We want our own bench electroporator for cell labs: it gives cells in a small vessel a short high-voltage pulse so DNA can get in. I'd like the pulse generator with its screen and the sample handling as two separate units, because we'll sell other sample units later, and they should chain on. Plan on 1,000 systems a year, €1,500 to build and €200,000 for all tooling. Bench space is tight: 320 deep, 270 wide, 280 mm high with everything shut, mains plug and loose cables not counted, and 7.5 kg at most.

It takes two of our 100 µl cuvettes (36 high, stem 5 x 10, top 12.5 square, electrodes on the broad faces) and one 16-well strip (two rows at 9 mm pitch, 15 high, flange 18 x 82, notch at one end, one pad under each well, common band down the middle). Each vessel is pulsed by itself: up to 1,000 V and 50 A for 10 to 100 µs, losing no more than 15% of its voltage, then a weaker pulse of up to 30 ms. Gloved users start everything from the screen, including getting at the vessels, which may take 4 s. They read it sitting or standing and may press it with 20 N. A hand may rest on the vessel holder with 20 N, and somebody will lean on the top with 50 N.

Safety first: IEC 61010-1, no finger on a contact, no more than 30 N on a trapped finger, and stored charge under 60 V within 1 s of opening it, parting the two units or switching off. A spilled vessel mustn't reach the electronics. It gets wiped with 70% ethanol, works at 15 to 40 °C and ships by parcel, so count on 15 g knocks. Standard C13 mains cord, 100 to 240 V, and a type A USB socket for results.

## Design

## What the pulse and the bench demand

- **Pulse store.** 50 A for 100 µs takes 5 mC. A 15% drop from 1,000 V allows 150 V, so the store needs 33 µF. A 40 µF, 1,100 V film capacitor drops 125 V.
- **Long pulse.** This needs far more charge at lower voltage, so it gets its own store: 680 µF, 400 V.
- **Contacts.** There are sixteen single pads, a common band and four cuvette electrodes, and whatever feeds them must be dead and out of reach while the vessels can be touched.
- **Knocks.** The two capacitors weigh 185 g, so 15 g pulls on them with 0.185 x 15 x 9.81 = 27 N.

## Two boxes on one footprint

| Choice | Alternative | Why it loses |
|---|---|---|
| Generator stands on the sample unit | Side by side | Two 245 mm boxes take 490 mm; the limit is 270 |
| Drawer through the front | Front flap | A cuvette must rise 17.5 mm to leave its pocket, plus room for a hand. The stack is already 252 mm high, of 280 |
| Cable between the backs | Plug-in contacts between the boxes | These would put 1,000 V contacts on the lower unit's top, bare to fingers and spills once the upper unit is lifted off |
| Contacts that stay in the unit and rise to the vessels | Contacts wired to the drawer | High-voltage leads would flex over the full 110 mm and come out to the user |
| Motor and lead screw | Pushed by hand | The user would have to supply the 55 N that closes the contacts |

The sample unit has two link sockets, the second for the next unit. An interlock wire runs through every plug and the drawer's switch. The last socket needs a terminator plug, so an open socket is never armed.

## Getting at the vessels

The drawer travels 110 mm. That brings the strip's rear edge 50 mm in front of the upper unit's nose. It hangs from a carriage on two 8 mm rods, 164 mm apart. The bushes have 0.05 mm of play over 40 mm, which lets the vessels dip about 0.2 mm.

A 4 mm lead at 10 turns a second gives 40 mm/s, or 2.75 s. A 2 mm lead at that speed would take 5.5 s. Closing needs an estimated 55 N: 55 x 4 / 2π = 35 N mm at the screw, about 70 with thread friction. The motor gives 120.

## Pressing 22 pins without dragging them

Pins at a fixed height would be dragged sideways under the arriving drawer. Instead, the drawer's step meets a contact carrier near the end of its way in and takes it along. The carrier's stubs climb slots sloped at 20°. Over 17.5 mm of slot it moves 16.4 mm back and 6 mm up, so seen from the drawer it rises straight. At the bottom the free pin tips are 3 mm below the contact plane. Two springs pull the carrier down again when the drawer leaves.

The pins give 0.8 to 1.6 N over 4 mm. The strip's 18 pins lift it 0.7 mm against a steel hold-down and stay pressed by 2.3 mm, at 1.26 N each. The cuvettes' four are pressed by 3 mm, at 1.4 N. Together that is 28 N. The hold-down's prongs bear on the ends of the strip's flange and leave its lid free.

Each cuvette electrode meets a bronze leaf in the drawer, whose foot is pressed by a pin. One transistor per vessel is to select it.

## Fingers, charge and spills

With the drawer open, an upright flange of the chassis leaves 9 mm under the deck, less than a 12 mm test finger. The hold-down's flange shuts the way above.

A closing drawer can catch a finger between its front and the panel. The motor is to be limited to about 20 N until 8 mm remain, and a stall before then is to run the drawer out again. In the last 8 mm the drawer may push with about 95 N, and the motor can't tell a finger from the pins' load. So the drawer's front, 3 mm thick, shuts 1.5 mm behind the panel's face. When the limit is lifted, the gap is 8 - 3 - 1.5 = 3.5 mm, too narrow for a finger. A flush front would leave 5 mm, which lets a fingertip in.

Opening the drawer, pulling the link or switching off is to connect each store to a 470 Ω dump of its own. The larger takes 470 x 680 µF x ln(400/60) = 0.61 s to reach 60 V.

A rim keeps spills on the deck. With the drawer open, what runs through the nest drips on the bench. With the drawer shut it lands on a silicone shield, whose collars grip the pins. Its floor falls to a spout, which stands above a drain while the drawer is shut. Mains parts are all in the upper unit.

## A screen for two eye heights

The 8 inch screen slopes 53°, so it faces 37° upward. From 450 mm away, eyes 450 and 700 mm above the bench see its middle from about 30° and 48°. Both are within 12° of square.

The 2 mm glass spans a 180.5 x 115.5 mm window. Pressed with 20 N it sags 0.17 x 20 x 115.5² / (70,000 x 2³) = 0.08 mm, and the display is 0.5 mm behind. This takes the frame round the window as stiff; it is held only at its sides, so it will give as well.

## What 1,000 a year and the tooling budget allow

Moulds go only where shape or insulation needs them. The structure is laser-cut and bent, with no tools of its own; die-cast chassis would add two large ones. One link bay serves three places, one ramp block fits left and right, and one cuvette contact is used four times.

| Pieces | Material | Process and what it asks |
|---|---|---|
| Four shells | ABS V0 | Injection moulding: 3 mm walls, 1° draft, open at the rear |
| Chassis, panels, screen carrier, capacitor clamp | Aluminium 5052-H32 | Laser, and bending for the chassis: 2 mm sheet (front panel 3), one 2 mm bend radius; powder coat except the clamp |
| Drawer, link bays | PC-ABS V0 | Injection moulding: draft, cored bosses |
| Contact carrier | PA6-GF30 V0 | Injection moulding, parted through the stubs' axes |
| Drip shield | Silicone | Pressed in a mould; collar bores 0.2 mm under the pins |
| Motor block, ramp blocks, carriage | Aluminium 6061-T6 | Milling; the carriage's bores in one set-up |
| Hold-down | Stainless steel 316 | Laser and one bend, left bare |
| Cuvette contacts | Phosphor bronze | Laser and multi-slide, gold plated |
| Return springs | Stainless steel 304 | Coiled with hooks |
| Cover glass | Soda-lime glass | Cut, ground, strengthened, printed |
| Bonding sheet; gasket and pad; film | Polyurethane; foam; PC V0 | Steel-rule die |
| Boards | FR4 | Etched and machine-placed; the two that carry the pulse varnished |

Bought: 24 V 108 W supply, fused C14 inlet with two-pole switch, fan, display, capacitors, stepper with screw and nut, rods, bushes, spring pins, link connectors and cable.

## Order of assembly

1. Clinch nuts, studs and standoffs into the sheet parts.
2. Sample unit: front panel, earth leads and module board go into the chassis.
3. Build the drive, with the contact carrier held between the ramp blocks on its rods, and set it in. Tighten the ramp blocks with the carriage run out against them, so that the rods place them. Hook in the springs.
4. Add the drawer, hold-down and rear panel.
5. Generator: bolt in the screen, then supply, pulse board, capacitor clamp and rear panel.
6. Lower on the top shells, screw on the bottom shells, stack, connect, and test earth, insulation and interlock.

## Check against the brief

| Target | Verdict |
|---|---|
| 320 x 270 x 280 mm | Met if the link cable counts as loose: about 291 x 245 x 252, link hoods included |
| 7.5 kg | Estimated 6.5 kg; to be weighed |
| Separate units that chain on | Second link socket fitted; to be tested with a further unit |
| Two cuvettes and a strip, pulsed singly | Places and contacts met: 16 single, 2 common and 4 cuvette pins. Switching them singly is to be tested |
| 1,000 V, 50 A, 15% drop | 12.5% by sum; to be tested at full voltage |
| Second pulse to 30 ms | To be tested |
| Access in 4 s | 2.75 s by sum; to be tested |
| 30 N on a finger | To be tested, down to the shut drawer: about 20 N by the motor's limit until the gap is 3.5 mm. The knock as the drawer meets a finger counts too, and no stall may go unnoticed, or the drawer could push on with about 95 N |
| No finger on a contact | Met with the drawer fully open for the contacts wired to the generator: 9 mm gap under the deck. Part-way out, reach through an empty nest is to be tested; the interlock has cut the contacts off by then. Those in the open drawer can be touched from below, but are then connected to nothing |
| 60 V within 1 s | 0.61 s by sum; to be tested |
| Screen: sitting and standing, 20 N | Reading met: within 12° of square. The glass sags 0.08 mm in a stiff frame; the frame's own give and touch with gloves are to be tested |
| 20 N on the open drawer | To be tested; about 4 MPa in its deck and sides |
| 50 N on top | To be tested; about 10 MPa, but the roof may give several millimetres |
| Spills, ethanol, 15 to 40 °C | To be tested, ethanol above all at the moulded bosses |
| 15 g knocks | To be tested |
| IEC 61010-1 | To be tested |
| C13 cord, 100 to 240 V, USB A | Cord met: C14 inlet. The rear panel has a 16 x 9 mm opening for a type A socket on the pulse board; the socket itself isn't in the model yet. The supply is to be ordered and tested for 100 to 240 V |
| €1,500 and €200,000 | Not costed: parts, assembly and the eight moulds are to be quoted before release; untooled sheet parts and shared pieces serve both |

Trade-offs, some still open:

- The pins are rated 10 A steady and carry far more in a pulse; their wear under both pulses is to be tested. A cuvette's or a well's pin may take the full 50 A, so its maker must confirm a pulse rating, or stronger pins must go in.
- The cable's loop takes about 185 mm behind the units, 283 + 185 = 468 mm in all. The buyer is to be asked whether it counts as a loose cable; if it doesn't, it needs a tighter path.
- The drawer is wiped in place and comes out only for service.

design.py (build123d, millimetres) builds the pieces and their assembly, and ends with product, the parts list, where each made piece names the folder of its shop programs. Its other words: bodies: what moves as one, the first standing still; joins: how the copies of a body hold; joints: a tree, each at 0 in the pose drawn; stops: copies that meet at the end of a range; loops: pins that close a linkage; couples: gears, screws, belts and cables; followers: pushed along until they touch; springs: their two ends; cables: drawn only; order: each copy with the way it comes from, and how far; show: about six seconds of the product at work; bends: pressed aside as the other moves; carries: the load of its use; yearly: how many are made in a year; spec: the ratings, loads, sizes and flows of such a product. Part 1 of 3:

FILE: design.py
"""Modular electroporator: a core unit with a touch screen stands on an X unit with a motor-driven vessel drawer."""
from math import asin, cos, degrees, radians, sin, tan

from build123d import *


# Shells: z is measured from the underside of a unit
LENGTH, WIDTH, HEIGHT = 280, 245, 101
SHELL_H, WALL, EDGE_R, CORNER_R = 36.5, 3, 12, 5
DRAFT = 1  # the shells' walls and ends lean by this
LEAN = tan(radians(DRAFT))
SHUT_OFF, REBATE_L, REBATE_T = 3, 1.5, 0.2  # inside an open end the wall leans by this angle, at which the mould's halves meet
FOOT_D, FOOT_H = 20, 3  # feet lie under the shells
X_Z, CORE_Z = FOOT_H, HEIGHT + 2 * FOOT_H
SLOPE, RISE = 53, 37  # of the screen; of the band and the top, square to it
SCREEN_X, SCREEN_Z, SCREEN_L, SEAM = 279.5, 30.5, 143, 0.6
GLASS_T, BOND_T = 2, 0.5  # a frame of elastic sheet bonds the glass to its carrier
GASKET_T, GASKET_GAP, GASKET_W = 1, 0.7, 4  # foam that seals the seam behind the screen, over the mains supply
PANE_T = GLASS_T + BOND_T
KNEE_X, TOP_BEND_R, BAND_R = 192, 30, (36, 52)  # where the band turns up; its upper and lower radius
NOSE_X, NOSE_R, NOSE_INSIDE = 283, 15, 278.5
PILLAR_L, PILLAR_Y, REAR_BOSS, MID_BOSS, FRONT_BOSS = 80, 100, 50, 120, 230  # shell fixings
CUP_D, POCKET_D, POCKET_H, BOSS_D = 15, 10, 5.5, 9
FEET = [(x, y) for x in (34, LENGTH - 34) for y in (-86, 86)]

# Chassis, whose walls are the blue bands, and panels
SHEET, BEND_R, FRONT_T = 2, 2, 3
BEND = SHEET + BEND_R
CHASSIS_Y, CHASSIS_Z, CHASSIS_TOP = 118.5, 8, 89
FLOOR = CHASSIS_Z + SHEET
REAR_X, FRONT_X = 2, 275
FLANGE_W, FLANGE_Z, FLANGE_Y = 17, 18, 108  # inward flanges and their screws
PANEL_SCREWS = [(y, z) for y in (-FLANGE_Y, FLANGE_Y) for z in (28, 78)]
PANEL_W, PANEL_H = 237, 94
SCREEN_FLANGE = (30, 128)  # up the slope
SCREEN_STUDS = [(y, s) for y in (-FLANGE_Y, FLANGE_Y) for s in (42, 116)]
M3_CLEAR, M4_CLEAR, M3_CLINCH, M4_CLINCH = 3.4, 4.5, 4.2, 5.4
LINK_Y, OUTLET_Y, LINK_Z = -80, 55, 49.5  # the X unit's second socket takes the next module
LINK_PITCH, LINK_FLANGE = 63.5, (12.5, 69.3)  # D-subminiature shell C, 21WA4, mounted from behind
LINK_SHELL, LINK_CUT, LINK_BACK, POST_L = (7.9, 54.8), (11.4, 59.1), 11, 4.5  # the plug's shell enters the cut-out, and the flanges end 6.5 apart
LINK_RETURN, LINK_PULSE, LINK_PE, LINK_SIGNALS = 22, 15, -15, 0  # three large contacts are filled; the small ones carry supply, bus and interlock
LINK_LARGE = [(0, y) for y in (LINK_RETURN, LINK_PULSE, LINK_PE, -LINK_RETURN)]
BAY, BAY_DEEP, BAY_T, BAY_SCREW, BAY_EAR, BAY_BOSS = (21, 73.5), 20, 2, 17.5, 6.5, 9.5  # each socket lies at the bottom of a bay, which takes most of the hood
BAY_RIM = [size + 2 * (BAY_T + (BAY_DEEP - SHEET) * LEAN) for size in BAY]
BAY_SCREWS = [(-BAY_SCREW, 0), (BAY_SCREW, 0)]
HOOD_W, HOOD_H, HOOD_DEEP, HOOD_T, HOOD_GAP, HOOD_EAR, HOOD_END = 19, 55, 29, 2, 0.3, 7.5, 36
HOOD_BEVEL, NECK_D, NECK_L, NECK_ANGLE, CLAMP_L, CABLE_D = 15, 18.5, 2.5, 45, 10, 15  # the neck stands on the bevel at the hood's foot
LINK_EARTH, PANEL_EARTH, INLET_EARTH, SUPPLY_EARTH, SCREEN_EARTH = (90, -104), (36, 104), (90, 104), (165, 104), (190, -104)  # a stud for each wire
OUTLET_EARTH = (LINK_EARTH[0], -LINK_EARTH[1])
PANEL_BOND, SCREEN_BOND = (94, 53), (-90, 7.5)  # earth studs of the rear panels and the screen carrier
SADDLE_HOLE, X_SADDLES, CORE_SADDLES = 4.8, [(30, -54), (76, -63)], [(100, 108), (142, 108)]  # for the pulse leads and the mains leads

INLET_Y, INLET_Z, INLET_CUT = 70, 62, (27.5, 47.5)  # IEC 60320 C14 with fuse and switch
ROCKER_AT, ROCKER_TILT, TRUNNION_D, TRUNNION_L, POLES, TAB_X = (0, 14, 2), 9, 1.2, 14.6, (-3.5, 3.5), 4
TOGGLE_DEEP, TOGGLE_ARM = 12, 4  # in each pole a sprung plunger throws a blade over centre; from the blade's foot to the rocker's axis and to the plunger's nose
TOGGLE_KINK = degrees(asin(TOGGLE_DEEP / TOGGLE_ARM * sin(radians(ROCKER_TILT))))  # between plunger and blade, at rest
TOGGLE_REACH = TOGGLE_DEEP * cos(radians(ROCKER_TILT)) - TOGGLE_ARM * cos(radians(TOGGLE_KINK))
BLADE_L, BLADE_T, BLADE_FLANK, BLADE_TILT, BUTTON_D = 6.5, 2, 30, TOGGLE_KINK - ROCKER_TILT, 1.5
CLICK_D, CLICK_L, CLICK_NOSE_R, CLICK_NOSE_L, CLICK_SEAT, CLICK_ROOF = 3.6, 8.5, 1, 3, 3.5, 1  # the spring stands between the plunger's seat and the roof of the rocker's bore
CLICK_COIL, CLICK_WIRE, CLICK_FREE, CLICK_FITTED = 2.3, 0.3, 9, TOGGLE_REACH + CLICK_ROOF - CLICK_SEAT
FAN_Y, FAN_Z, FAN_PITCH, VENT_Y, VENT_W, VENT_PITCH = 15, 62, 32, -46, 3, 5.5
FAN_SCREWS = [(FAN_Y + a * FAN_PITCH / 2, FAN_Z + b * FAN_PITCH / 2) for a in (-1, 1) for b in (-1, 1)]
USB_Y, USB_CUT = 24, (16, 9)  # USB type A
SUPPLY_X, SUPPLY_Y, SUPPLY_PITCH = 198, -5, (105, 77)
SUPPLY_SCREWS = [(SUPPLY_X + a * SUPPLY_PITCH[1] / 2, SUPPLY_Y + b * SUPPLY_PITCH[0] / 2) for a in (-1, 1) for b in (-1, 1)]
DISPLAY_W, DISPLAY_H, DISPLAY_S, DISPLAY_POST = 179, 114, 72, 8  # 8 inch
DISPLAY_WINDOW = (DISPLAY_W + 1.5, DISPLAY_H + 1.5)
DISPLAY_SCREWS = [(y, DISPLAY_S + s) for y in (-97, 97) for s in (-50, 50)]
BOARD_T, BOARD_R, BOARD_HOLE, SPACER_FREE, BOARD_POST, FILM_T = 1.6, 2, 3.2, 7.6, 10, 0.5
BOARD_Z = CHASSIS_Z + BOARD_POST
BOARD_TOP = BOARD_Z + BOARD_T
PULSE_BOARD = (5, 143, 92)  # rear edge, front edge, half width
PULSE_NOTCH = (30, -66)  # inner corner of the room for the link's bay
PULSE_SCREWS = [(13, -60), (14, 6), (14, 85), (38, -86), (136, -85), (136, 85)]
STORE_X, STORE_H, FILM_CAP_Y, CAN_Y = 88, 50, -50, 1
FILM_CAP, FILM_CAP_PITCH, FILM_CAP_HOLE, CAN_D, CAN_PITCH, CAN_HOLE = (35, 57.5), (20.3, 52.5), 1.5, 35, 10, 2
CLAMP_W, CLAMP_POST_L, CLAMP_VENT, FOAM_T = 34, 55, 18, 8  # the foam is squeezed to 5
CLAMP_POSTS = [(STORE_X, -85), (STORE_X, 26)]
STORE_LEADS = [(STORE_X + a * FILM_CAP_PITCH[0] / 2, FILM_CAP_Y + b * FILM_CAP_PITCH[1] / 2) for b in (-1, 1) for a in (-1, 1)]
CAN_LEADS = [(STORE_X, CAN_Y + b * CAN_PITCH / 2) for b in (1, -1)]
PULSE_PITCH = 7.62  # of the plugs that carry the pulse
PULSE_PLUGS = {"supply": (136, 66), "pulse": (57, -86), "link": (12, 48), "fan": (12, 68), "display": (118, 86)}

BED = X_Z + FLOOR
STROKE, LEAD, AXIS_Z, ROD_Y, ROD_D, ROD_L = 110, 4, 67, 82, 8, 168
MOTOR_X, MOTOR_PITCH, PILOT_D, SCREW_L = 43, 31, 22, 150  # NEMA 17
BLOCK_T, BLOCK_Y, BLOCK_TOP, HEAD_Y, SHOULDER_Z, ARCH_Y, ARCH_Z, INSIDE_R = 12, 92, 90, 26, 76, 62, 40, 8
MOTOR_FEET = (-85, -70, 70, 85)
BUSH_D, BUSH_FLANGE = 10, 1
CARRIAGE_X, CARRIAGE_L, CARRIAGE_H, BRIDGE_L, ARM_Y = MOTOR_X + BLOCK_T + BUSH_FLANGE, 40, 28, 16, 54
NUT_BORE, NUT_CIRCLE, NUT_T = 10.4, 16, 3.5
DRAWER_SCREWS = [(CARRIAGE_X + x, y) for x in (9, 32) for y in (-61, 61)]
RAMP_X, RAMP_L, RAMP_T, RAMP_POST = CARRIAGE_X + CARRIAGE_L + BUSH_FLANGE + STROKE, 63, 16, 15
RAMP_FEET, RAMP_HEADS = (10, 53), (28, 37)  # screws below and above, from the block's rear face
MOTOR_SEAT, RAMP_SEAT, ROD_LEAD_IN = 8, 9, 0.5
ROD_X = MOTOR_X + BLOCK_T - MOTOR_SEAT
PILOT_BORE, ROD_PRESS, ROD_SLIP = PILOT_D + 0.1, ROD_D - 0.04, ROD_D + 0.03
SWITCH_PITCH, SWITCH_T, SWITCH_Y, SWITCH_REACH = 9.5, 6.4, -45, 8.7  # pressed to midway between 9.1, where it switches, and 8.3, where it ends
STRIKER_PROUD, STRIKER_ASIDE, STRIKER_Z = 2, 6.5, 78  # at each stop a set screw is turned out until its switch clicks, and 0.4 more; it has 1 each way
SWITCH_BACK = SWITCH_REACH + STRIKER_PROUD - BUSH_FLANGE  # a switch's screws, behind the block's stop face
LEVER_AT, LEVER_FREE, LEVER_PRESSED, LEVER_END = (-8.6, 7.6, SWITCH_T / 2), 12.5, 3.4, 2  # its hinge and slopes
NEST_X, PAD_Z = 232, 44  # the vessels' centre line, and the plane in which they are contacted
DECK_Z = AXIS_Z - CARRIAGE_H / 2
DECK = DECK_Z - PAD_Z
DRAWER_Y, DRAWER_REAR, DRAWER_DRAFT, SKIRT_Z, FACE_Z, RIM_X, PUSH_X, CHEEK_X = 71.5, 58, 0.6, 32, (19.5, 87.5), 99, 246, 252
GUARD_X, GUARD_Y, GUARD_Z = 272, 67, 41  # a flange of the chassis shuts the way under the open drawer
FACE_DEEP = 1.5  # the drawer's front shuts this far behind the panel's face, so that no finger fits in once the motor may push hard
OPENING = (145, 70)
WELL_PITCH, WELL_D, WELL_ROWS, STRIP_H, STRIP_FLANGE, LID_T = 9, 8, 8, 15, (18, 82, 1.5), 1.2  # wells at the microplate pitch
LID_GRIP = (2, 24, 6)  # the lid is narrower than the strip and is taken by this rib
NEST_PLAY, KEY_W, SEAT_T, LIP_H, SCOOP, SCOOP_DEEP = 0.3, 3, 4, 1.5, (54, 40), 5
CUVETTE_Y, STEM, STEM_H, CUP_W, CUVETTE_H, POCKET_FLOOR = 57, (5, 10), 18, 12.5, 36, 2.5
TOWER, TOWER_H, TOWER_WALL = (19.6, 15), 20, 2.2
CONTACT_SCREW_X, CONTACT_SCREW_Y = 14, 4.5  # the heads pass on either side of the pins
LEAF_T, LEAF_R, LEAF_W, LEAF_TOUCH, LEAF_PRESS = 0.5, 1.2, 6, 12.5, 0.8
BARREL_D, BARREL_H, TAIL_D, TAIL_L, TAIL_HOLE, PLUNGER_D, PIN_STROKE, PIN_PRESSED = 3, 10, 1.5, 3, 1.7, 2, 4, 3  # spring contact pins
PIN_H = BARREL_H + 1.5  # as pressed
PAD_X, COMMON_Y = 6.8, 27
WELLS_Y = [(k - (WELL_ROWS - 1) / 2) * WELL_PITCH for k in range(WELL_ROWS)]
PINS = [(side * PAD_X, y) for side in (-1, 1) for y in (-CUVETTE_Y, *WELLS_Y, CUVETTE_Y)] + [(0, -COMMON_Y), (0, COMMON_Y)]
CONTACT_TOP = PAD_Z - PIN_H
CONTACT_Z = CONTACT_TOP - BOARD_T
CONTACT_BOARD = (-98, PUSH_X - NEST_X, 66.5)
CONTACT_PLUGS = {"pulse": (-88, -47.5), "lanes": (-89, 47.5)}
DRIP_TRAY, DRIP_H, DRIP_WALL, DRIP_SLOPE, COLLAR_D, COLLAR_GRIP, SPOUT = (-12, CONTACT_BOARD[1], 64), 6, 1.5, 2, 5, 0.2, (3, 4)
DRAIN, DRAIN_AT = (20, 8), (PUSH_X + 7, 0)  # through chassis and shell, under the spout
LIFT, RAMP_ANGLE, STUB_D, STUB_X, STUB_Z, STUB_Y = 17.5, 20, 5, (-17, 9), 26, 77.5
SLOT_L, SLOT_W, SLOT_DEEP = LIFT + 1.5, 5.3, 4  # longer than the lift, so that the drawer always reaches its own stop
DOWN_RAMP = Vector(cos(radians(RAMP_ANGLE)), 0, -sin(radians(RAMP_ANGLE)))
CARRIER_Y, CARRIER_H, CARRIER_WALL, RIB_X, RIB_T = 73.5, 8, 2.5, (-62, -36, STUB_X[0]), 2
CONTACT_SCREWS = [(-93, -61.5), (-93, 61.5), (RIB_X[-1], -53), (RIB_X[-1], 53)]
EAR_X, EAR_R, EAR_HOLE, ANCHOR_X, SPRING_D, SPRING_WIRE = -86, 4, 3, 198, 6, 0.5
HOLD_GAP, RIM_GAP = 0.7, 0.3  # under the hold-down: the pins lift the strip through the first; it is drawn on its seats
HOLD_Z, HOLD_TOP, HOLD_REAR, HOLD_ROOT, PRONG_TIP, PRONG_Y, TOWER_ROOM = PAD_Z + STRIP_H + HOLD_GAP, 92, RAMP_X + 1, 220, 254, 37.8, 18
MODULE_BOARD = (58, 128, 56)
MODULE_SCREWS = [(x, y) for x in (63, 123) for y in (-51, 51)]
MODULE_PLUGS = {"link": (63, -28), "motor": (63, 4), "interlock": (63, 32), "open": (123, -28), "lanes": (123, 24)}

LOW, HIGH = (Align.CENTER, Align.CENTER, Align.MIN), (Align.CENTER, Align.CENTER, Align.MAX)
UP, DOWN, FRONT, BACK, LEFT, RIGHT = (0, 0, 1), (0, 0, -1), (1, 0, 0), (-1, 0, 0), (0, -1, 0), (0, 1, 0)
SCREEN = Plane((SCREEN_X, 0, SCREEN_Z), RIGHT, (sin(radians(SLOPE)), 0, cos(radians(SLOPE))))


def both(*xs, y=PILLAR_Y):
    return [(x, side * y) for x in xs for side in (-1, 1)]


def on_screen(up, deep):
    """x and z of the point that lies so far up the screen and so deep under its face."""
    point = SCREEN.from_local_coords((0, up, -deep))
    return point.X, point.Z


def up_screen(x, z):
    return SCREEN.to_local_coords(Vector(x, 0, z)).Y


def outline(*corners):
    """A face from corners (x, y) or (x, y, radius)."""
    with BuildSketch() as face:
        with BuildLine():
            Polyline(*[corner[:2] for corner in corners], close=True)
        make_face()
        for x, y, radius in (corner for corner in corners if len(corner) == 3):
            fillet(face.vertices().sort_by_distance((x, y, 0))[0], radius)
    return face.sketch


def bent(thick, radius, *middle):
    """The section of bent sheet whose middle runs through the points."""
    with BuildLine() as line:
        FilletPolyline(*middle, radius=radius + thick / 2)
    left, right = (line.wire().offset_2d(thick / 2, side=side, closed=False) for side in (Side.LEFT, Side.RIGHT))
    ends = [Edge.make_line(left @ k, min(right @ 0, right @ 1, key=lambda p: (p - left @ k).length)) for k in (0, 1)]
    return Face(Wire([*left.edges(), *right.edges(), *ends]))


def across(side_view, half=WIDTH):
    """A side view drawn out to both sides."""
    with BuildPart() as prism:
        with BuildSketch(Plane.XZ):
            add(side_view)
        extrude(amount=half, both=True)
    return prism.part


def holes(d, places, depth=None):
    with Locations(*places):
        Hole(d / 2, depth)


# ---- Shells

def trough(inset, high, draft=DRAFT):
    """The section of a shell that is open upward; inset by the wall, the room inside it."""
    foot = WIDTH / 2 - inset + (EDGE_R - SHELL_H) * LEAN
    low, top = (foot + (z - EDGE_R) * tan(radians(draft)) for z in (inset, high))
    return outline((-low, inset, EDGE_R - inset), (low, inset, EDGE_R - inset), (top, high), (-top, high))


def rebate(front=False, top=False):
    """The room inside a shell's open end, and all that lies before it."""
    with BuildPart() as room:
        with BuildSketch(Plane.YZ.offset(LENGTH - REBATE_L if front else REBATE_L)):
            add(trough(WALL - REBATE_T, SHELL_H + WALL, SHUT_OFF))
        extrude(amount=LENGTH, dir=FRONT if front else BACK)
        if top:
            mirror(about=Plane.XY.offset(HEIGHT / 2), mode=Mode.REPLACE)
    return room.part


def straight_body(inset):
    with BuildPart() as body:
        with BuildSketch(Plane.YZ.offset(-WALL)):
            add(trough(inset, HEIGHT))
        extrude(amount=NOSE_X + 2 * WALL)
    return body.part


END = SHELL_H * LEAN
X_SIDE = [(END, 0), (LENGTH - END, 0), (LENGTH, SHELL_H, CORNER_R), (0, SHELL_H, CORNER_R)]
NOSE_Z = SCREEN_Z - (NOSE_X - SCREEN_X) * tan(radians(SLOPE))
WEDGE_SIDE = [(END, 0), (NOSE_X - NOSE_Z * LEAN, 0, 2), (NOSE_X, NOSE_Z, NOSE_R), on_screen(-SEAM, 0), on_screen(-SEAM, PANE_T + SEAM),
              (*on_screen(up_screen(KNEE_X, SHELL_H), PANE_T + SEAM), 2), (KNEE_X, SHELL_H, BAND_R[1]), (0, SHELL_H, CORNER_R)]
RIM_Z, RIM_DEEP = HEIGHT - SHELL_H, PANE_T + SHEET + GASKET_GAP
RIM_KNEE = KNEE_X - (RIM_Z - SHELL_H) * tan(radians(RISE / 2))
SWEPT_SIDE = [(0, RIM_Z, CORNER_R), (RIM_KNEE, RIM_Z, BAND_R[0]), (*on_screen(up_screen(RIM_KNEE, RIM_Z), RIM_DEEP), 1),
              on_screen(SCREEN_L + WALL, RIM_DEEP), (2 * END + WALL * LEAN, HEIGHT + SHELL_H + WALL)]


def swept_body(inset):
    peak_x, peak_z = on_screen(SCREEN_L, -WALL)
    with BuildPart() as body:
        with BuildLine(Plane.XZ):
            FilletPolyline((-WALL, HEIGHT), (peak_x - (peak_z - HEIGHT) / tan(radians(RISE)), HEIGHT), (peak_x, peak_z), radius=TOP_BEND_R)
        with BuildSketch(Plane((-WALL, 0, HEIGHT), RIGHT, BACK)):
            add(trough(inset, RIM_Z))
        sweep()
    return body.part


def wedge_room():
    with BuildPart() as room:
        add(straight_body(WALL))
        split(bisect_by=Plane((NOSE_INSIDE, 0, 0), z_dir=(-1, 0, LEAN)))
        fillet(room.faces().sort_by(Axis.X)[-1].edges().sort_by(Axis.Z)[:-1], WALL / 2)
    return room.part


def blend_roots(body, z, d, radius=1):
    """Rounds the inside corners that are circles of about that diameter at that height."""
    circles = body.edges().filter_by(GeomType.CIRCLE).filter_by(lambda edge: abs(edge.arc_center.Z - z) < 0.01 and edge.is_closed and abs(2 * edge.radius - d) < 0.5)
    fillet(circles, radius)


def screw_cups(shell, places):
    """Cups on which the chassis stands; the screw heads lie in them."""
    with Locations(*places):
        Cone(CUP_D / 2, CUP_D / 2 - CHASSIS_Z * LEAN, CHASSIS_Z, align=LOW)
        Cone(POCKET_D / 2, POCKET_D / 2 - POCKET_H * LEAN, POCKET_H, align=LOW, mode=Mode.SUBTRACT)
        Hole(M4_CLEAR / 2)
    blend_roots(shell, WALL, CUP_D)
    blend_roots(shell, POCKET_H, POCKET_D)


def insert_bosses(shell, places):
    """Bosses under a top shell, for the inserts that take the pillars."""
    high = HEIGHT - WALL - FLOOR - PILLAR_L
    with Locations(*[(x, y, FLOOR + PILLAR_L) for x, y in places]):
        Cone(BOSS_D / 2, BOSS_D / 2 + high * LEAN, high, align=LOW)
        Cylinder(2.5, high + WALL / 3, align=LOW, mode=Mode.SUBTRACT)
    blend_roots(shell, HEIGHT - WALL, BOSS_D)


def drain():
    with BuildPart() as slot:
        with BuildSketch(), Locations(DRAIN_AT):
            SlotOverall(*DRAIN)
        extrude(amount=FLOOR)
    return slot.part


def make_x_bottom_shell():
    with BuildPart() as shell:
        add(straight_body(0))
        add(straight_body(WALL), mode=Mode.SUBTRACT)
        add(across(outline(*X_SIDE)), mode=Mode.INTERSECT)
        add([rebate(), rebate(front=True)], mode=Mode.SUBTRACT)
        screw_cups(shell, both(REAR_BOSS, FRONT_BOSS))
        add(drain(), mode=Mode.SUBTRACT)
    return shell.part


def make_x_top_shell():
    with BuildPart() as shell:
        add(straight_body(0))
        add(straight_body(WALL), mode=Mode.SUBTRACT)
        add(across(outline(*X_SIDE)), mode=Mode.INTERSECT)
        add([rebate(), rebate(front=True)], mode=Mode.SUBTRACT)
        mirror(about=Plane.XY.offset(HEIGHT / 2), mode=Mode.REPLACE)
        insert_bosses(shell, both(REAR_BOSS, FRONT_BOSS))
    return shell.part


def make_core_bottom_shell():
    with BuildPart() as shell:
        add(straight_body(0))
        add(wedge_room(), mode=Mode.SUBTRACT)
        add(across(outline(*WEDGE_SIDE)), mode=Mode.INTERSECT)
        add(rebate(), mode=Mode.SUBTRACT)
        screw_cups(shell, both(REAR_BOSS, MID_BOSS, FRONT_BOSS))
    return shell.part


def make_core_top_shell():
    with BuildPart() as shell:
        add(swept_body(0))
        add(swept_body(WALL), mode=Mode.SUBTRACT)
        add(across(outline(*SWEPT_SIDE)), mode=Mode.INTERSECT)
        add(rebate(top=True), mode=Mode.SUBTRACT)
        insert_bosses(shell, both(REAR_BOSS, MID_BOSS))
    return shell.part


# ---- Sheet metal

CHASSIS_REAR, CHASSIS_FRONT = REAR_X + SHEET + BEND, FRONT_X - BEND


def channel(*side_view):
    """Floor and both walls of a chassis."""
    y, z = CHASSIS_Y - SHEET / 2, CHASSIS_Z + SHEET / 2
    with BuildPart() as body:
        with BuildSketch(Plane.YZ):
            add(bent(SHEET, BEND_R, (-y, 2 * HEIGHT), (-y, z), (y, z), (y, 2 * HEIGHT)))
        extrude(amount=LENGTH, dir=FRONT)
        add(across(outline(*side_view)), mode=Mode.INTERSECT)
    return body.part


def flanges(face, start, end, d, places):
    """A flange bent inward from each wall; its outside lies in the plane face, along whose y it runs."""
    with BuildPart() as pair:
        with BuildSketch(Plane.XZ.offset(-start)):
            y = CHASSIS_Y - SHEET / 2
            add(bent(SHEET, BEND_R, (y, -BEND - 1), (y, -SHEET / 2), (CHASSIS_Y - FLANGE_W, -SHEET / 2)))
        extrude(amount=end - start, dir=RIGHT)
        mirror(about=Plane.YZ)
        holes(d, places)
    return face.location * pair.part


def rear_flanges():
    return flanges(Plane((REAR_X + SHEET, 0, 0), LEFT, BACK), FLANGE_Z, CHASSIS_TOP, M3_CLINCH, PANEL_SCREWS)


def make_x_chassis():
    with BuildPart() as chassis:
        add(channel((CHASSIS_REAR, 0), (CHASSIS_FRONT, 0), (CHASSIS_FRONT, CHASSIS_TOP), (CHASSIS_REAR, CHASSIS_TOP)))
        holes(M4_CLEAR, both(REAR_BOSS, FRONT_BOSS) + BLOCK_SCREWS)
        holes(M3_CLINCH, MODULE_SCREWS + both(ANCHOR_X, y=ROD_Y))
        holes(4, [LINK_EARTH, PANEL_EARTH, OUTLET_EARTH])
        holes(SADDLE_HOLE, X_SADDLES)
        add(drain(), mode=Mode.SUBTRACT)
        root, x, z = GUARD_X - BEND, GUARD_X - SHEET / 2, CHASSIS_Z + SHEET / 2
        with BuildSketch():  # room for the guard's bend, with a relief at each end
            with Locations((root + BEND / 2, 0)):
                Rectangle(BEND, 2 * GUARD_Y)
            with Locations(*both(root, y=GUARD_Y + SHEET / 2)):
                Rectangle(2 * BEND, SHEET)
        extrude(amount=FLOOR + 1, mode=Mode.SUBTRACT)
        add(across(bent(SHEET, BEND_R, (root - 1, z), (x, z), (x, GUARD_Z - X_Z)), GUARD_Y))
        add(rear_flanges())
        add(flanges(Plane.YZ.offset(FRONT_X), FLANGE_Z, CHASSIS_TOP, M3_CLEAR, PANEL_SCREWS))
    return chassis.part


def make_core_chassis():
    deep = PANE_T + SHEET
    toe, peak = on_screen(10, deep + BEND), on_screen(SCREEN_FLANGE[1], deep + BEND)
    knee = peak[0] - (peak[1] - CHASSIS_TOP) / tan(radians(RISE))
    with BuildPart() as chassis:
        add(channel((CHASSIS_REAR, 0), (toe[0], 0), toe, peak, (knee, CHASSIS_TOP, TOP_BEND_R + EDGE_R), (CHASSIS_REAR, CHASSIS_TOP)))
        holes(M4_CLEAR, both(REAR_BOSS, MID_BOSS))
        holes(M4_CLINCH, both(FRONT_BOSS))
        holes(M3_CLINCH, PULSE_SCREWS + CLAMP_POSTS)
        holes(M3_CLEAR, SUPPLY_SCREWS)
        holes(4, [LINK_EARTH, PANEL_EARTH, INLET_EARTH, SUPPLY_EARTH, SCREEN_EARTH])
        holes(SADDLE_HOLE, CORE_SADDLES)
        add(rear_flanges())
        add(flanges(SCREEN.offset(-deep), *SCREEN_FLANGE, M3_CLEAR, SCREEN_STUDS))
    return chassis.part


def panel(thick, d):
    """A plate that closes the end of a unit."""
    with BuildPart() as plate:
        with BuildSketch():
            with Locations((0, HEIGHT / 2)):
                RectangleRounded(PANEL_W, PANEL_H, EDGE_R - WALL)
        extrude(amount=thick)
        holes(d, PANEL_SCREWS)
    return plate.part


def rear_panel(*bays):
    with BuildPart() as plate:
        add(panel(SHEET, M3_CLEAR))
        with BuildSketch(), Locations(*[(y, LINK_Z) for y in bays]):
            RectangleRounded(BAY_RIM[0] + 0.6, BAY_RIM[1] + 0.6, 2 * BAY_T + 0.3)
            with Locations(*BAY_SCREWS):
                Circle(M3_CLEAR / 2)
        extrude(amount=SHEET, mode=Mode.SUBTRACT)
        holes(4, [PANEL_BOND])
    return plate.part


def make_x_rear_panel():
    return rear_panel(LINK_Y, OUTLET_Y)


def make_core_rear_panel():
    with BuildPart() as plate:
        add(rear_panel(LINK_Y))
        with BuildSketch():
            with Locations((INLET_Y, INLET_Z)):
                RectangleRounded(*INLET_CUT, 1)
            with Locations((USB_Y, BOARD_TOP + 3.5)):
                RectangleRounded(*USB_CUT, 1)
            for k, long in enumerate((22, 32, 36, 36, 32, 22)):  # the fan's grille
                with Locations((FAN_Y + (k - 2.5) * VENT_PITCH, FAN_Z)):
                    SlotOverall(long, VENT_W, rotation=90)
            with Locations((VENT_Y, HEIGHT / 2)), GridLocations(VENT_PITCH, 33, 4, 2):  # air inlet
                SlotOverall(29, VENT_W, rotation=90)
        extrude(amount=SHEET, mode=Mode.SUBTRACT)
        holes(M3_CLEAR, FAN_SCREWS)
    return plate.part


def make_front_panel():
    with BuildPart() as plate:
        add(panel(FRONT_T, 3))
        with BuildSketch():
            with Locations((0, HEIGHT / 2)):
                RectangleRounded(*OPENING, 2)
        extrude(amount=FRONT_T, mode=Mode.SUBTRACT)
    return plate.part


CARRIER_EDGE, CARRIER_TOP = WIDTH / 2 - 0.5, SCREEN_L - 0.5  # of the screen carrier


def mirrored(half):
    return half + [(-y, *rest) for y, *rest in reversed(half)]


def make_screen_carrier():
    step = up_screen(KNEE_X, SHELL_H) + 1  # below this it lies inside the bottom shell
    with BuildPart() as plate:
        with BuildSketch():
            add(outline(*mirrored([(CHASSIS_Y, 1, 2), (CHASSIS_Y, step), (CARRIER_EDGE, step), (CARRIER_EDGE, CARRIER_TOP, EDGE_R)])))
            with Locations((0, DISPLAY_S)):
                RectangleRounded(*DISPLAY_WINDOW, 1, mode=Mode.SUBTRACT)
        extrude(amount=SHEET)
        holes(3, SCREEN_STUDS)
        holes(4, [SCREEN_BOND])
        holes(M3_CLINCH, DISPLAY_SCREWS)
    return plate.part


def make_screen_gasket():
    """Follows the top shell's rim behind the screen carrier; drawn at its free thickness."""
    end, inner = up_screen(RIM_KNEE, RIM_Z) + 1, CARRIER_EDGE - GASKET_W
    with BuildPart() as gasket:
        with BuildSketch():
            add(outline(*mirrored([(inner, CARRIER_TOP - GASKET_W, EDGE_R - GASKET_W), (inner, end, 1), (CARRIER_EDGE, end, 1), (CARRIER_EDGE, CARRIER_TOP, EDGE_R)])))
        extrude(amount=GASKET_T)
    return gasket.part


GLASS_OUTLINE = [(-WIDTH / 2, 0, 2), (WIDTH / 2, 0, 2), (WIDTH / 2, SCREEN_L, EDGE_R), (-WIDTH / 2, SCREEN_L, EDGE_R)]


def pane(thick):
    with BuildPart() as sheet:
        with BuildSketch():
            add(outline(*GLASS_OUTLINE))
        extrude(amount=thick)
    return sheet.part


def make_cover_glass():
    return pane(GLASS_T)


def make_bonding_sheet():
    with BuildPart() as frame:
        add(pane(BOND_T))
        with BuildSketch(), Locations((0, DISPLAY_S)):
            RectangleRounded(*DISPLAY_WINDOW, 1)
        extrude(amount=BOND_T, mode=Mode.SUBTRACT)
    return frame.part


def make_capacitor_clamp():
    (_, first), (_, last) = CLAMP_POSTS
    with BuildPart() as clamp:
        with BuildSketch():
            with Locations((0, (first + last) / 2)):
                RectangleRounded(CLAMP_W, last - first + 12, 5)
        extrude(amount=SHEET)
        holes(M3_CLEAR, [(0, first), (0, last)])
        holes(CLAMP_VENT, [(0, CAN_Y)])  # leaves the can's vent free
    return clamp.part


def make_capacitor_pad():
    """Soft foam, drawn at its free thickness, that takes up the capacitors' scatter in height."""
    first, last = FILM_CAP_Y - FILM_CAP[1] / 2, CAN_Y + CAN_D / 2
    with BuildPart() as pad:
        with BuildSketch():
            with Locations((0, (first + last) / 2)):
                RectangleRounded(CLAMP_W, last - first, 5)
        extrude(amount=FOAM_T)
        holes(CLAMP_VENT, [(0, CAN_Y)])
    return pad.part


def make_hold_down():
    """Lies flat on the ramp blocks. Its prongs keep the strip's ends down on the pins, its arms the drawer's rims; its flange guards the drive."""
    x, z, flat = HOLD_REAR + SHEET / 2, HOLD_Z + SHEET / 2, HOLD_REAR + BEND + 1
    (rear, front), side = (RAMP_X + RAMP_HEADS[0] - 4, RAMP_X + RAMP_HEADS[1] + 4), ROD_Y + RAMP_T / 2
    prong, arm = CUVETTE_Y - TOWER_ROOM / 2, CUVETTE_Y + TOWER_ROOM / 2
    corners = [(rear, DRAWER_Y), (rear, side), (front, side), (front, arm), (HOLD_ROOT, arm), (HOLD_ROOT, prong), (PRONG_TIP, prong), (PRONG_TIP, PRONG_Y), (HOLD_ROOT, PRONG_Y)]
    with BuildPart() as fork:
        with BuildSketch(Plane.XY.offset(HOLD_Z)):
            add(outline((flat, 0), (flat, DRAWER_Y), *[(*corner, 2) for corner in corners], (HOLD_ROOT, 0)))
            mirror(about=Plane.XZ)
        extrude(amount=SHEET, dir=UP)
        add(across(bent(SHEET, BEND_R, (x, HOLD_TOP), (x, z), (flat, z)), DRAWER_Y))
        holes(M3_CLEAR, HOLD_SCREWS)
    return fork.part


# ---- Boards

def board_corners(size, notch=None):
    rear, front, half = size
    return [(front, -half), (front, half), (rear, half), *([(rear, notch[1]), notch, (notch[0], -half)] if notch else [(rear, -half)])]


def board(size, screws, thick=BOARD_T, d=BOARD_HOLE, notch=None):
    with BuildPart() as plate:
        with BuildSketch():
            add(outline(*[(*corner, BOARD_R) for corner in board_corners(size, notch)]))
        extrude(amount=thick)
        holes(d, screws)
    return plate.part


def make_pulse_board():
    with BuildPart() as plate:
        add(board(PULSE_BOARD, PULSE_SCREWS + CLAMP_POSTS, notch=PULSE_NOTCH))
        holes(FILM_CAP_HOLE, STORE_LEADS)
        holes(CAN_HOLE, CAN_LEADS)
    return plate.part


def make_insulating_film():
    size = (CHASSIS_REAR - 1, PULSE_BOARD[1] + 3, PULSE_BOARD[2] + 2)
    return board(size, PULSE_SCREWS + CLAMP_POSTS, thick=FILM_T, d=5, notch=(PULSE_NOTCH[0] - 1, PULSE_NOTCH[1]))


def make_module_board():
    return board(MODULE_BOARD, MODULE_SCREWS)


def make_contact_board():
    with BuildPart() as plate:
        add(board(CONTACT_BOARD, CONTACT_SCREWS))
        holes(TAIL_HOLE, PINS)
    return plate.part


# ---- Drawer drive: its screws are set with thread-locking paste

BLOCK_SCREWS = [(MOTOR_X + BLOCK_T / 2, y) for y in MOTOR_FEET] + both(*[RAMP_X + x for x in RAMP_FEET], y=ROD_Y)
HOLD_SCREWS = both(*[RAMP_X + x for x in RAMP_HEADS], y=ROD_Y)
MOTOR_SCREWS = [(a * MOTOR_PITCH / 2, AXIS_Z + b * MOTOR_PITCH / 2) for a in (-1, 1) for b in (-1, 1)]
NUT_SCREWS = [(NUT_CIRCLE / 2 * cos(radians(a)), NUT_CIRCLE / 2 * sin(radians(a))) for a in range(0, 360, 90)]
MOTOR_HALF = [(ARCH_Y, ARCH_Z, INSIDE_R), (ARCH_Y, BED), (BLOCK_Y, BED), (BLOCK_Y, SHOULDER_Z, 3), (HEAD_Y, SHOULDER_Z, INSIDE_R), (HEAD_Y, BLOCK_TOP, 3)]
MOTOR_OUTLINE = mirrored(MOTOR_HALF)
RAMP_OUTLINE = [(0, BED), (RAMP_L, BED), (RAMP_L, HOLD_Z), (RAMP_POST, HOLD_Z, INSIDE_R), (RAMP_POST, SHOULDER_Z), (0, SHOULDER_Z)]
SLOTS = [(NEST_X - RAMP_X + x + DOWN_RAMP.X * (LIFT - SLOT_L / 2), STUB_Z + DOWN_RAMP.Z * (LIFT - SLOT_L / 2)) for x in STUB_X]
M4_DEEP, M3_DEEP, M2_DEEP, HEAD_SINK = 10, 8, 4.5, 5.5
STRIKERS = [((SWITCH_Y - STRIKER_ASIDE, STRIKER_Z - AXIS_Z, 0), DOWN), ((STRIKER_ASIDE - ROD_Y, STRIKER_Z - AXIS_Z, CARRIAGE_L), UP)]  # in the carriage


def facing(point, way):
    return Plane(point, z_dir=way).location


def make_motor_block():
    """Lies on its motor face: x is across the unit, y up."""
    with BuildPart() as block:
        with BuildSketch():
            add(outline(*MOTOR_OUTLINE))
        extrude(amount=BLOCK_T)
        holes(PILOT_BORE, [(0, AXIS_Z)])
        holes(ROD_PRESS, [(y, AXIS_Z, BLOCK_T) for y in (-ROD_Y, ROD_Y)], MOTOR_SEAT)  # the rods are pressed in
        with Locations(*[(y, z, BLOCK_T) for y, z in MOTOR_SCREWS]):
            CounterBoreHole(M3_CLEAR / 2, 3, HEAD_SINK)
        holes(4, [facing((y, BED, BLOCK_T / 2), LEFT) for y in MOTOR_FEET], M4_DEEP)
        holes(2, [facing((SWITCH_Y + side * SWITCH_PITCH / 2, SHOULDER_Z, BLOCK_T - SWITCH_BACK), RIGHT) for side in (-1, 1)], M2_DEEP)
    return block.part


def make_ramp_block():
    """Carries a rod's front end and the hold-down; the carrier climbs its slots. Alike on both faces, for left and right."""
    with BuildPart() as block:
        with BuildSketch():
            add(outline(*RAMP_OUTLINE))
        extrude(amount=RAMP_T / 2, both=True)
        with BuildSketch(Plane.XY.offset(-RAMP_T / 2), Plane.XY.offset(RAMP_T / 2 - SLOT_DEEP)):
            with Locations(*SLOTS):
                SlotCenterToCenter(SLOT_L, SLOT_W, rotation=-RAMP_ANGLE)
        extrude(amount=SLOT_DEEP, mode=Mode.SUBTRACT)
        with Locations(facing((0, AXIS_Z, 0), BACK)):
            CounterSinkHole(ROD_SLIP / 2, ROD_D / 2 + ROD_LEAD_IN, RAMP_SEAT, 90)
        holes(4, [facing((x, BED, 0), LEFT) for x in RAMP_FEET], M4_DEEP)
        holes(3, [facing((x, HOLD_Z, 0), RIGHT) for x in RAMP_HEADS], M3_DEEP)
        holes(2, [facing((SWITCH_BACK, SHOULDER_Z, side * SWITCH_PITCH / 2), RIGHT) for side in (-1, 1)], M2_DEEP)
    return block.part


def make_carriage():
    """Lies on its rear face: x is across the unit, y up."""
    with BuildPart() as carriage:
        Box(2 * BLOCK_Y, CARRIAGE_H, CARRIAGE_L, align=LOW)
        with Locations((0, 0, BRIDGE_L)):
            Box(2 * ARM_Y, CARRIAGE_H, CARRIAGE_L, align=LOW, mode=Mode.SUBTRACT)
        holes(BUSH_D, [(-ROD_Y, 0), (ROD_Y, 0)])
        holes(NUT_BORE, [(0, 0)])
        holes(3, [(y, z, BRIDGE_L) for y, z in NUT_SCREWS] + [facing(*place) for place in STRIKERS], M3_DEEP)
        holes(M4_CLEAR, [facing((y, 0, x - CARRIAGE_X), RIGHT) for x, y in DRAWER_SCREWS])
    return carriage.part


# ---- Drawer and contacts: x from the vessels' centre line, z from the contact plane

FACE_X, FACE_LOW, FACE_TOP = FRONT_X + FRONT_T - FACE_DEEP - NEST_X, FACE_Z[0] - PAD_Z, FACE_Z[1] - PAD_Z
SHUT_LEAN, PUSH = tan(radians(SHUT_OFF)), PUSH_X - NEST_X - 0.1  # the open rear end and the step that pushes the carrier lean, for the mould's halves to meet on them
DRAWER_UNDER = [(DRAWER_REAR - NEST_X, SKIRT_Z - PAD_Z), (PUSH, SKIRT_Z - PAD_Z), (PUSH + (SKIRT_Z - FACE_Z[0]) * SHUT_LEAN, FACE_LOW)]
DECK_REAR = (DRAWER_REAR - NEST_X + (DECK_Z - SKIRT_Z) * SHUT_LEAN, DECK)
NEST = (WELL_PITCH + WELL_D + 2 * NEST_PLAY, (WELL_ROWS - 1) * WELL_PITCH + WELL_D + 2 * NEST_PLAY)
SEAT_Z = STRIP_H - STRIP_FLANGE[2]
CUVETTES = [(0, -CUVETTE_Y), (0, CUVETTE_Y)]
CONTACT_FEET = [(x, y + middle) for _, middle in CUVETTES for x, y in both(-CONTACT_SCREW_X, CONTACT_SCREW_X, y=CONTACT_SCREW_Y)]
DRAWER_INSERTS = [(x - NEST_X, y) for x, y in DRAWER_SCREWS]


def drafted(size, low, high, places=((0, 0),), radius=1, taper=DRAWER_DRAFT, blend=0):
    """Blocks of that size at the height low, which narrow toward the height high, and may be rounded there."""
    with BuildPart() as blocks:
        with BuildSketch(Plane.XY.offset(low)):
            with Locations(*places):
                RectangleRounded(*size, radius)
        extrude(amount=abs(high - low), dir=UP if high > low else DOWN, taper=taper)
        if blend:
            fillet(blocks.edges().group_by(Axis.Z)[-1 if high > low else 0], blend)
    return blocks.part


def drawer_body(inset, low, high):
    """The drawer's plan, which runs out past its rear end."""
    return drafted((LENGTH, 2 * (DRAWER_Y - inset)), low, high, [(FACE_X - inset - LENGTH / 2, 0)], 1.5 if inset else WALL + 1, blend=inset / 4)


def chambers():
    """Rooms for the cuvette contacts, open from below. They break into the pockets, where the mould's halves meet on them."""
    high = TOWER_H - TOWER_WALL
    inner, outer = STEM[0] / 2 + 0.2 - high * SHUT_LEAN, TOWER[0] / 2 - TOWER_WALL
    middle = (inner + outer) / 2
    return drafted((outer - inner, LEAF_W + 2.4), 0, high, both(-middle, middle, y=CUVETTE_Y), 1.5, SHUT_OFF)


def pockets():
    """The cuvettes' stems stand in these."""
    return drafted((STEM[0] + 2.5 * NEST_PLAY, STEM[1] + 2.5 * NEST_PLAY), TOWER_H, POCKET_FLOOR, CUVETTES, 0.5)


def scoop_wall():
    """The deck dips here, to leave room for finger and thumb on both sides of the strip."""
    return drafted([size + 2 * WALL - 0.5 for size in SCOOP], DECK - WALL, DECK - SCOOP_DEEP - WALL, radius=10.5, taper=5, blend=4.5)


def make_drawer():
    rim_x, rim_z, floor = RIM_X - NEST_X, HOLD_Z - RIM_GAP - PAD_Z, DECK - SCOOP_DEEP
    with BuildPart() as drawer:
        add(drawer_body(0, FACE_LOW, FACE_TOP))
        add(across(outline(*DRAWER_UNDER, (FACE_X + 1, FACE_LOW), (FACE_X + 1, FACE_TOP), (FACE_X - WALL - 2, FACE_TOP),
                           (CHEEK_X - NEST_X, rim_z, 5), (rim_x, rim_z, 1), (rim_x - 1, DECK), DECK_REAR)), mode=Mode.INTERSECT)
        add(drawer_body(WALL, FACE_LOW, DECK - WALL), mode=Mode.SUBTRACT)
        add(drawer_body(WALL, FACE_TOP, DECK), mode=Mode.SUBTRACT)
        add(drafted((WALL - 0.5, 2 * DRAWER_Y - WALL), DECK, rim_z - 1, [(rim_x + WALL, 0)], 0.5))  # closes the rim, which keeps spills on the deck
        gutter = outline((FACE_X - 14, DECK + 1), (FACE_X - 10, DECK - 2), (FACE_X, DECK - 2), (FACE_X, DECK + 1))
        add(drawer_body(WALL, FACE_TOP, DECK - 1) & across(gutter), mode=Mode.SUBTRACT)  # catches spills, and keeps the front free of sink
        # strip nest: a lip against spills, which dips through the finger scoop
        add(scoop_wall())
        add(drafted((NEST[0] + 2 * WALL, NEST[1] + 2 * WALL), DECK, DECK + LIP_H, radius=5))
        add(drafted(SCOOP, DECK + LIP_H, floor, radius=8, taper=5, blend=2), mode=Mode.SUBTRACT)
        add(drafted((NEST[0] + 2 * WALL, SCOOP[1] + 2), floor, floor + LIP_H))
        add(drafted(NEST, DECK + 0.5, DECK + LIP_H, radius=WELL_D / 2, taper=-40), mode=Mode.SUBTRACT)  # lead-in
        # a seat with a lead-in at each end, and at one a key, on which a reversed strip stands too high to go in
        add(drafted((NEST[0] - 4, SEAT_T + 1), DECK, SEAT_Z, both(0, y=(NEST[1] + SEAT_T - 1) / 2)))
        add(drafted((KEY_W, WALL + 1), DECK, STRIP_H, [(0, STRIP_FLANGE[1] / 2 + 0.2)]))
        add([drafted(NEST, low, SEAT_Z, radius=WELL_D / 2, taper=-taper) for low, taper in ((floor - WALL, DRAWER_DRAFT), (SEAT_Z - 2.5, 35))], mode=Mode.SUBTRACT)
        # cuvette towers, with two bosses for each contact
        add(drafted(TOWER, DECK, TOWER_H, CUVETTES, 2))
        add(drafted(TOWER, DECK - WALL, LEAF_T, CUVETTES, 2))
        with Locations(*[(x, y, LEAF_T) for x, y in CONTACT_FEET]):
            Cone(2.5, 2.6, DECK - WALL - LEAF_T, align=LOW)
            Cylinder(0.85, 7, align=LOW, mode=Mode.SUBTRACT)
        roots = drawer.edges().filter_by(lambda edge: abs(edge.center().X) < CONTACT_SCREW_X + WALL and abs(abs(edge.center().Y) - CUVETTE_Y) < TOWER[1] * 0.6)
        fillet(roots.filter_by(lambda edge: min(abs(edge.center().Z - z) for z in (DECK, DECK - WALL)) < 0.01), WALL / 4)
        add([chambers(), pockets()], mode=Mode.SUBTRACT)
        add(drafted((STEM[0], STEM[1]), TOWER_H - 1.4, TOWER_H, CUVETTES, 0.3, -40), mode=Mode.SUBTRACT)  # lead-in
        with Locations(*[(x, y, DECK - WALL) for x, y in DRAWER_INSERTS]):
            Cone(BOSS_D / 2 - 0.1, BOSS_D / 2, 4, align=HIGH)
            Hole(2.5)
        blend_roots(drawer, DECK - WALL, BOSS_D)
    return drawer.part


CARRIER_L = PUSH_X - NEST_X - CONTACT_BOARD[0]
CARRIER_AT, CARRIER_FLOOR = [(CONTACT_BOARD[0] + CARRIER_L / 2, 0)], CARRIER_WALL - CARRIER_H / 2

def carrier_room():
    """The pockets between the ribs."""
    ribs = [CONTACT_BOARD[0] + CARRIER_WALL - RIB_T / 2, *RIB_X, PUSH_X - NEST_X - CARRIER_WALL + RIB_T / 2]
    return [drafted((front - rear - RIB_T, 2 * (CARRIER_Y - CARRIER_WALL)), CARRIER_H / 2, CARRIER_FLOOR, [((rear + front) / 2, 0)], 1.5, blend=1)
            for rear, front in zip(ribs, ribs[1:])]


def make_contact_carrier():
    """An insulating tray under the contact board; z from the axis of its four stubs."""
    floor, high = CARRIER_FLOOR, CONTACT_Z - STUB_Z
    with BuildPart() as carrier:
        with BuildSketch(Plane.XY.offset(-CARRIER_H / 2)):
            with Locations(*CARRIER_AT):
                RectangleRounded(CARRIER_L, 2 * CARRIER_Y, 2)
        extrude(amount=CARRIER_H / 2)
        add(drafted((CARRIER_L, 2 * CARRIER_Y), 0, CARRIER_H / 2, CARRIER_AT, 2))
        add(carrier_room(), mode=Mode.SUBTRACT)
        add(drafted((RIB_T, 2 * CONTACT_BOARD[2]), CARRIER_H / 2, high, [(x, 0) for x in (*RIB_X, CONTACT_BOARD[1] - CARRIER_WALL / 2)], 0.5))
        with Locations(*[(x, y, floor) for x, y in CONTACT_SCREWS]):
            Cone(3.2, 3.1, high - floor, align=LOW)
            Hole(1.2)
        with Locations(*[facing((x, side * (CARRIER_Y - 1), 0), (0, side, 0)) for x in STUB_X for side in (-1, 1)]):
            Cylinder(STUB_D / 2, STUB_Y - CARRIER_Y + 1, align=LOW)
        with BuildSketch():  # ears for the springs
            with Locations(*both(EAR_X, y=ROD_Y - EAR_R + 1)):
                SlotOverall(4 * EAR_R - 2, 2 * EAR_R, rotation=90)
            with Locations(*both(EAR_X, y=ROD_Y)):
                Circle(EAR_HOLE / 2, mode=Mode.SUBTRACT)
        extrude(amount=-CARRIER_WALL)
    return carrier.part


def make_drip_shield():
    """Lies on the contact board under every opening of the drawer. Its collars grip the pins, and its floor falls to a spout at the front."""
    rear, front, half = DRIP_TRAY
    (out, wide), middle = SPOUT, [((rear + front) / 2, 0)]
    with BuildPart() as room:
        with Locations((front, 0, DRIP_WALL)):
            Cone(wide, wide + DRIP_H / tan(radians(DRIP_SLOPE)), DRIP_H, align=LOW)
        add(drafted((front - rear - 2 * DRIP_WALL, 2 * (half - DRIP_WALL)), DRIP_H, 0, middle, 1.5), mode=Mode.INTERSECT)
        add(drafted((3 * out, wide), DRIP_H, DRIP_WALL, [(front, 0)], 0.5))
    with BuildPart() as shield:
        with BuildSketch():
            with Locations(*middle):
                RectangleRounded(front - rear, 2 * half, 3)
            with Locations((front, 0)):
                RectangleRounded(2 * out, wide + 2 * DRIP_WALL, 1)
        extrude(amount=DRIP_H, taper=DRAFT)
        add(room.part, mode=Mode.SUBTRACT)
        with Locations(*PINS):
            Cone(COLLAR_D / 2 + DRIP_H * LEAN, COLLAR_D / 2, DRIP_H, align=LOW)
        holes(BARREL_D - COLLAR_GRIP, PINS)
    return shield.part


def make_cuvette_contact():
    """A foot that a pin presses from below, and a leaf that bears on the cuvette's electrode."""
    knee = STEM[0] / 2 - LEAF_PRESS + LEAF_T / 4
    with BuildPart() as contact:
        add(across(bent(LEAF_T, LEAF_R, (CONTACT_SCREW_X, LEAF_T / 2), (PAD_X - 1.6, LEAF_T / 2), (knee, LEAF_TOUCH), (knee + 2.4, LEAF_TOUCH + 3.8)), LEAF_W / 2))
        with BuildSketch(), Locations((CONTACT_SCREW_X, 0)):
            RectangleRounded(LEAF_W, 2 * CONTACT_SCREW_Y + LEAF_W, 1)
        extrude(amount=LEAF_T)
        holes(2.4, both(CONTACT_SCREW_X, y=CONTACT_SCREW_Y))
    return contact.part


SPRING_FROM = Vector(ANCHOR_X + M3_CLINCH / 2, ROD_Y, X_Z + BOARD_Z - 2)  # inside its hooks: behind the post, and in the ear's hole
SPRING_TO = Vector(NEST_X + EAR_X + EAR_HOLE / 2, ROD_Y, STUB_Z - CARRIER_WALL / 2)
SPRING_L = round((SPRING_TO - SPRING_FROM).length, 1)


def make_return_spring():
    return make_ring(SPRING_D - 2 * SPRING_WIRE, SPRING_D, SPRING_L)


# ---- Link: z = 0 is the floor of a bay, z points out of the unit, and y is up

def d_shape(size, more=0):
    """The outline of a D-subminiature shell, whose ends slope by 10 degrees."""
    wide, long = (v / 2 + more for v in size)
    cut = wide * tan(radians(10))
    return outline(*[(x, y, 2.5 + more) for x, y in ((-wide, -long - cut / 2), (wide, 1.5 * cut - long), (wide, long - 1.5 * cut), (-wide, long + cut / 2))])


def bay_room():
    return drafted(BAY, 0, BAY_DEEP, radius=BAY_T, taper=-DRAFT)


def make_link_bay():
    """An insulating cup. Its rim sits in the rear panel's cut-out, and its ears are screwed behind the panel."""
    seat = BAY_DEEP - SHEET
    with BuildPart() as bay:
        add(drafted(BAY_RIM, seat, -BAY_T, radius=2 * BAY_T, taper=DRAFT, blend=BAY_T))
        with BuildSketch(Plane.XY.offset(seat)):
            RectangleRounded(*BAY_RIM, 2 * BAY_T)
        extrude(amount=SHEET)
        with BuildSketch(Plane.XY.offset(seat)):
            SlotCenterToCenter(2 * BAY_SCREW, BAY_EAR)
        extrude(amount=-BAY_T)
        add(drafted((2 * BAY_SCREW - 3, 1.5), seat, seat - BAY_BOSS + 1, radius=0.3, taper=DRAFT))  # ribs
        with Locations(*[(*p, seat) for p in BAY_SCREWS]):
            Cone(3 - BAY_BOSS * LEAN, 3, BAY_BOSS, align=HIGH)
            Cone(1.2 - BAY_BOSS * LEAN, 1.2, BAY_BOSS - 1.5, align=HIGH, mode=Mode.SUBTRACT)
        add(bay_room(), mode=Mode.SUBTRACT)
        fillet(bay.faces().filter_by(Plane.XY).filter_by(lambda face: abs(face.center().Z) < 0.01).edges(), BAY_T / 4)
        with BuildSketch():
            RectangleRounded(*LINK_CUT, 3)
            SlotCenterToCenter(LINK_PITCH, BOARD_HOLE, rotation=90)
        extrude(amount=-BAY_T, mode=Mode.SUBTRACT)
    return bay.part


# ---- Bought parts

def make_ring(bore, d, high, low=0):
    with BuildPart() as ring:
        with BuildSketch(Plane.XY.offset(low)):
            Circle(d / 2)
            if bore:
                Circle(bore / 2, mode=Mode.SUBTRACT)
        extrude(amount=high - low)
    return ring.part


def make_screw(d, long, head_d, head_h, dome=0):
    with BuildPart() as screw:
        Cylinder(head_d / 2, head_h, align=LOW)
        fillet(screw.edges().sort_by(Axis.Z)[-1], dome or d / 10)
        Cylinder(d / 2, long, align=HIGH)
        with BuildSketch(Plane.XY.offset(head_h)):
            RegularPolygon(d * 0.36, 6)
        extrude(amount=-head_h * 0.6, mode=Mode.SUBTRACT)
    return screw.part


def make_hexagon(d, flats, high, deep=None):
    with BuildPart() as hexagon:
        with BuildSketch():
            RegularPolygon(flats / 2, 6, major_radius=False)
        extrude(amount=high)
        holes(d, [(0, 0, high)], deep)
    return hexagon.part


def make_standoff(d, flats, high):
    with BuildPart() as standoff:
        add(make_hexagon(d, flats, high, min(2 * d, high - 1)))
        Cylinder(d / 2, 2 * d, align=HIGH)
    return standoff.part


def make_clinch_nut(d, body, high, shank):
    with BuildPart() as nut:
        add([make_ring(d, body, high), make_ring(d, shank, 0, -0.9)])
    return nut.part


def make_foot():
    with BuildPart() as foot:
        Cone(0.42 * FOOT_D, FOOT_D / 2, FOOT_H, align=HIGH)
    return foot.part
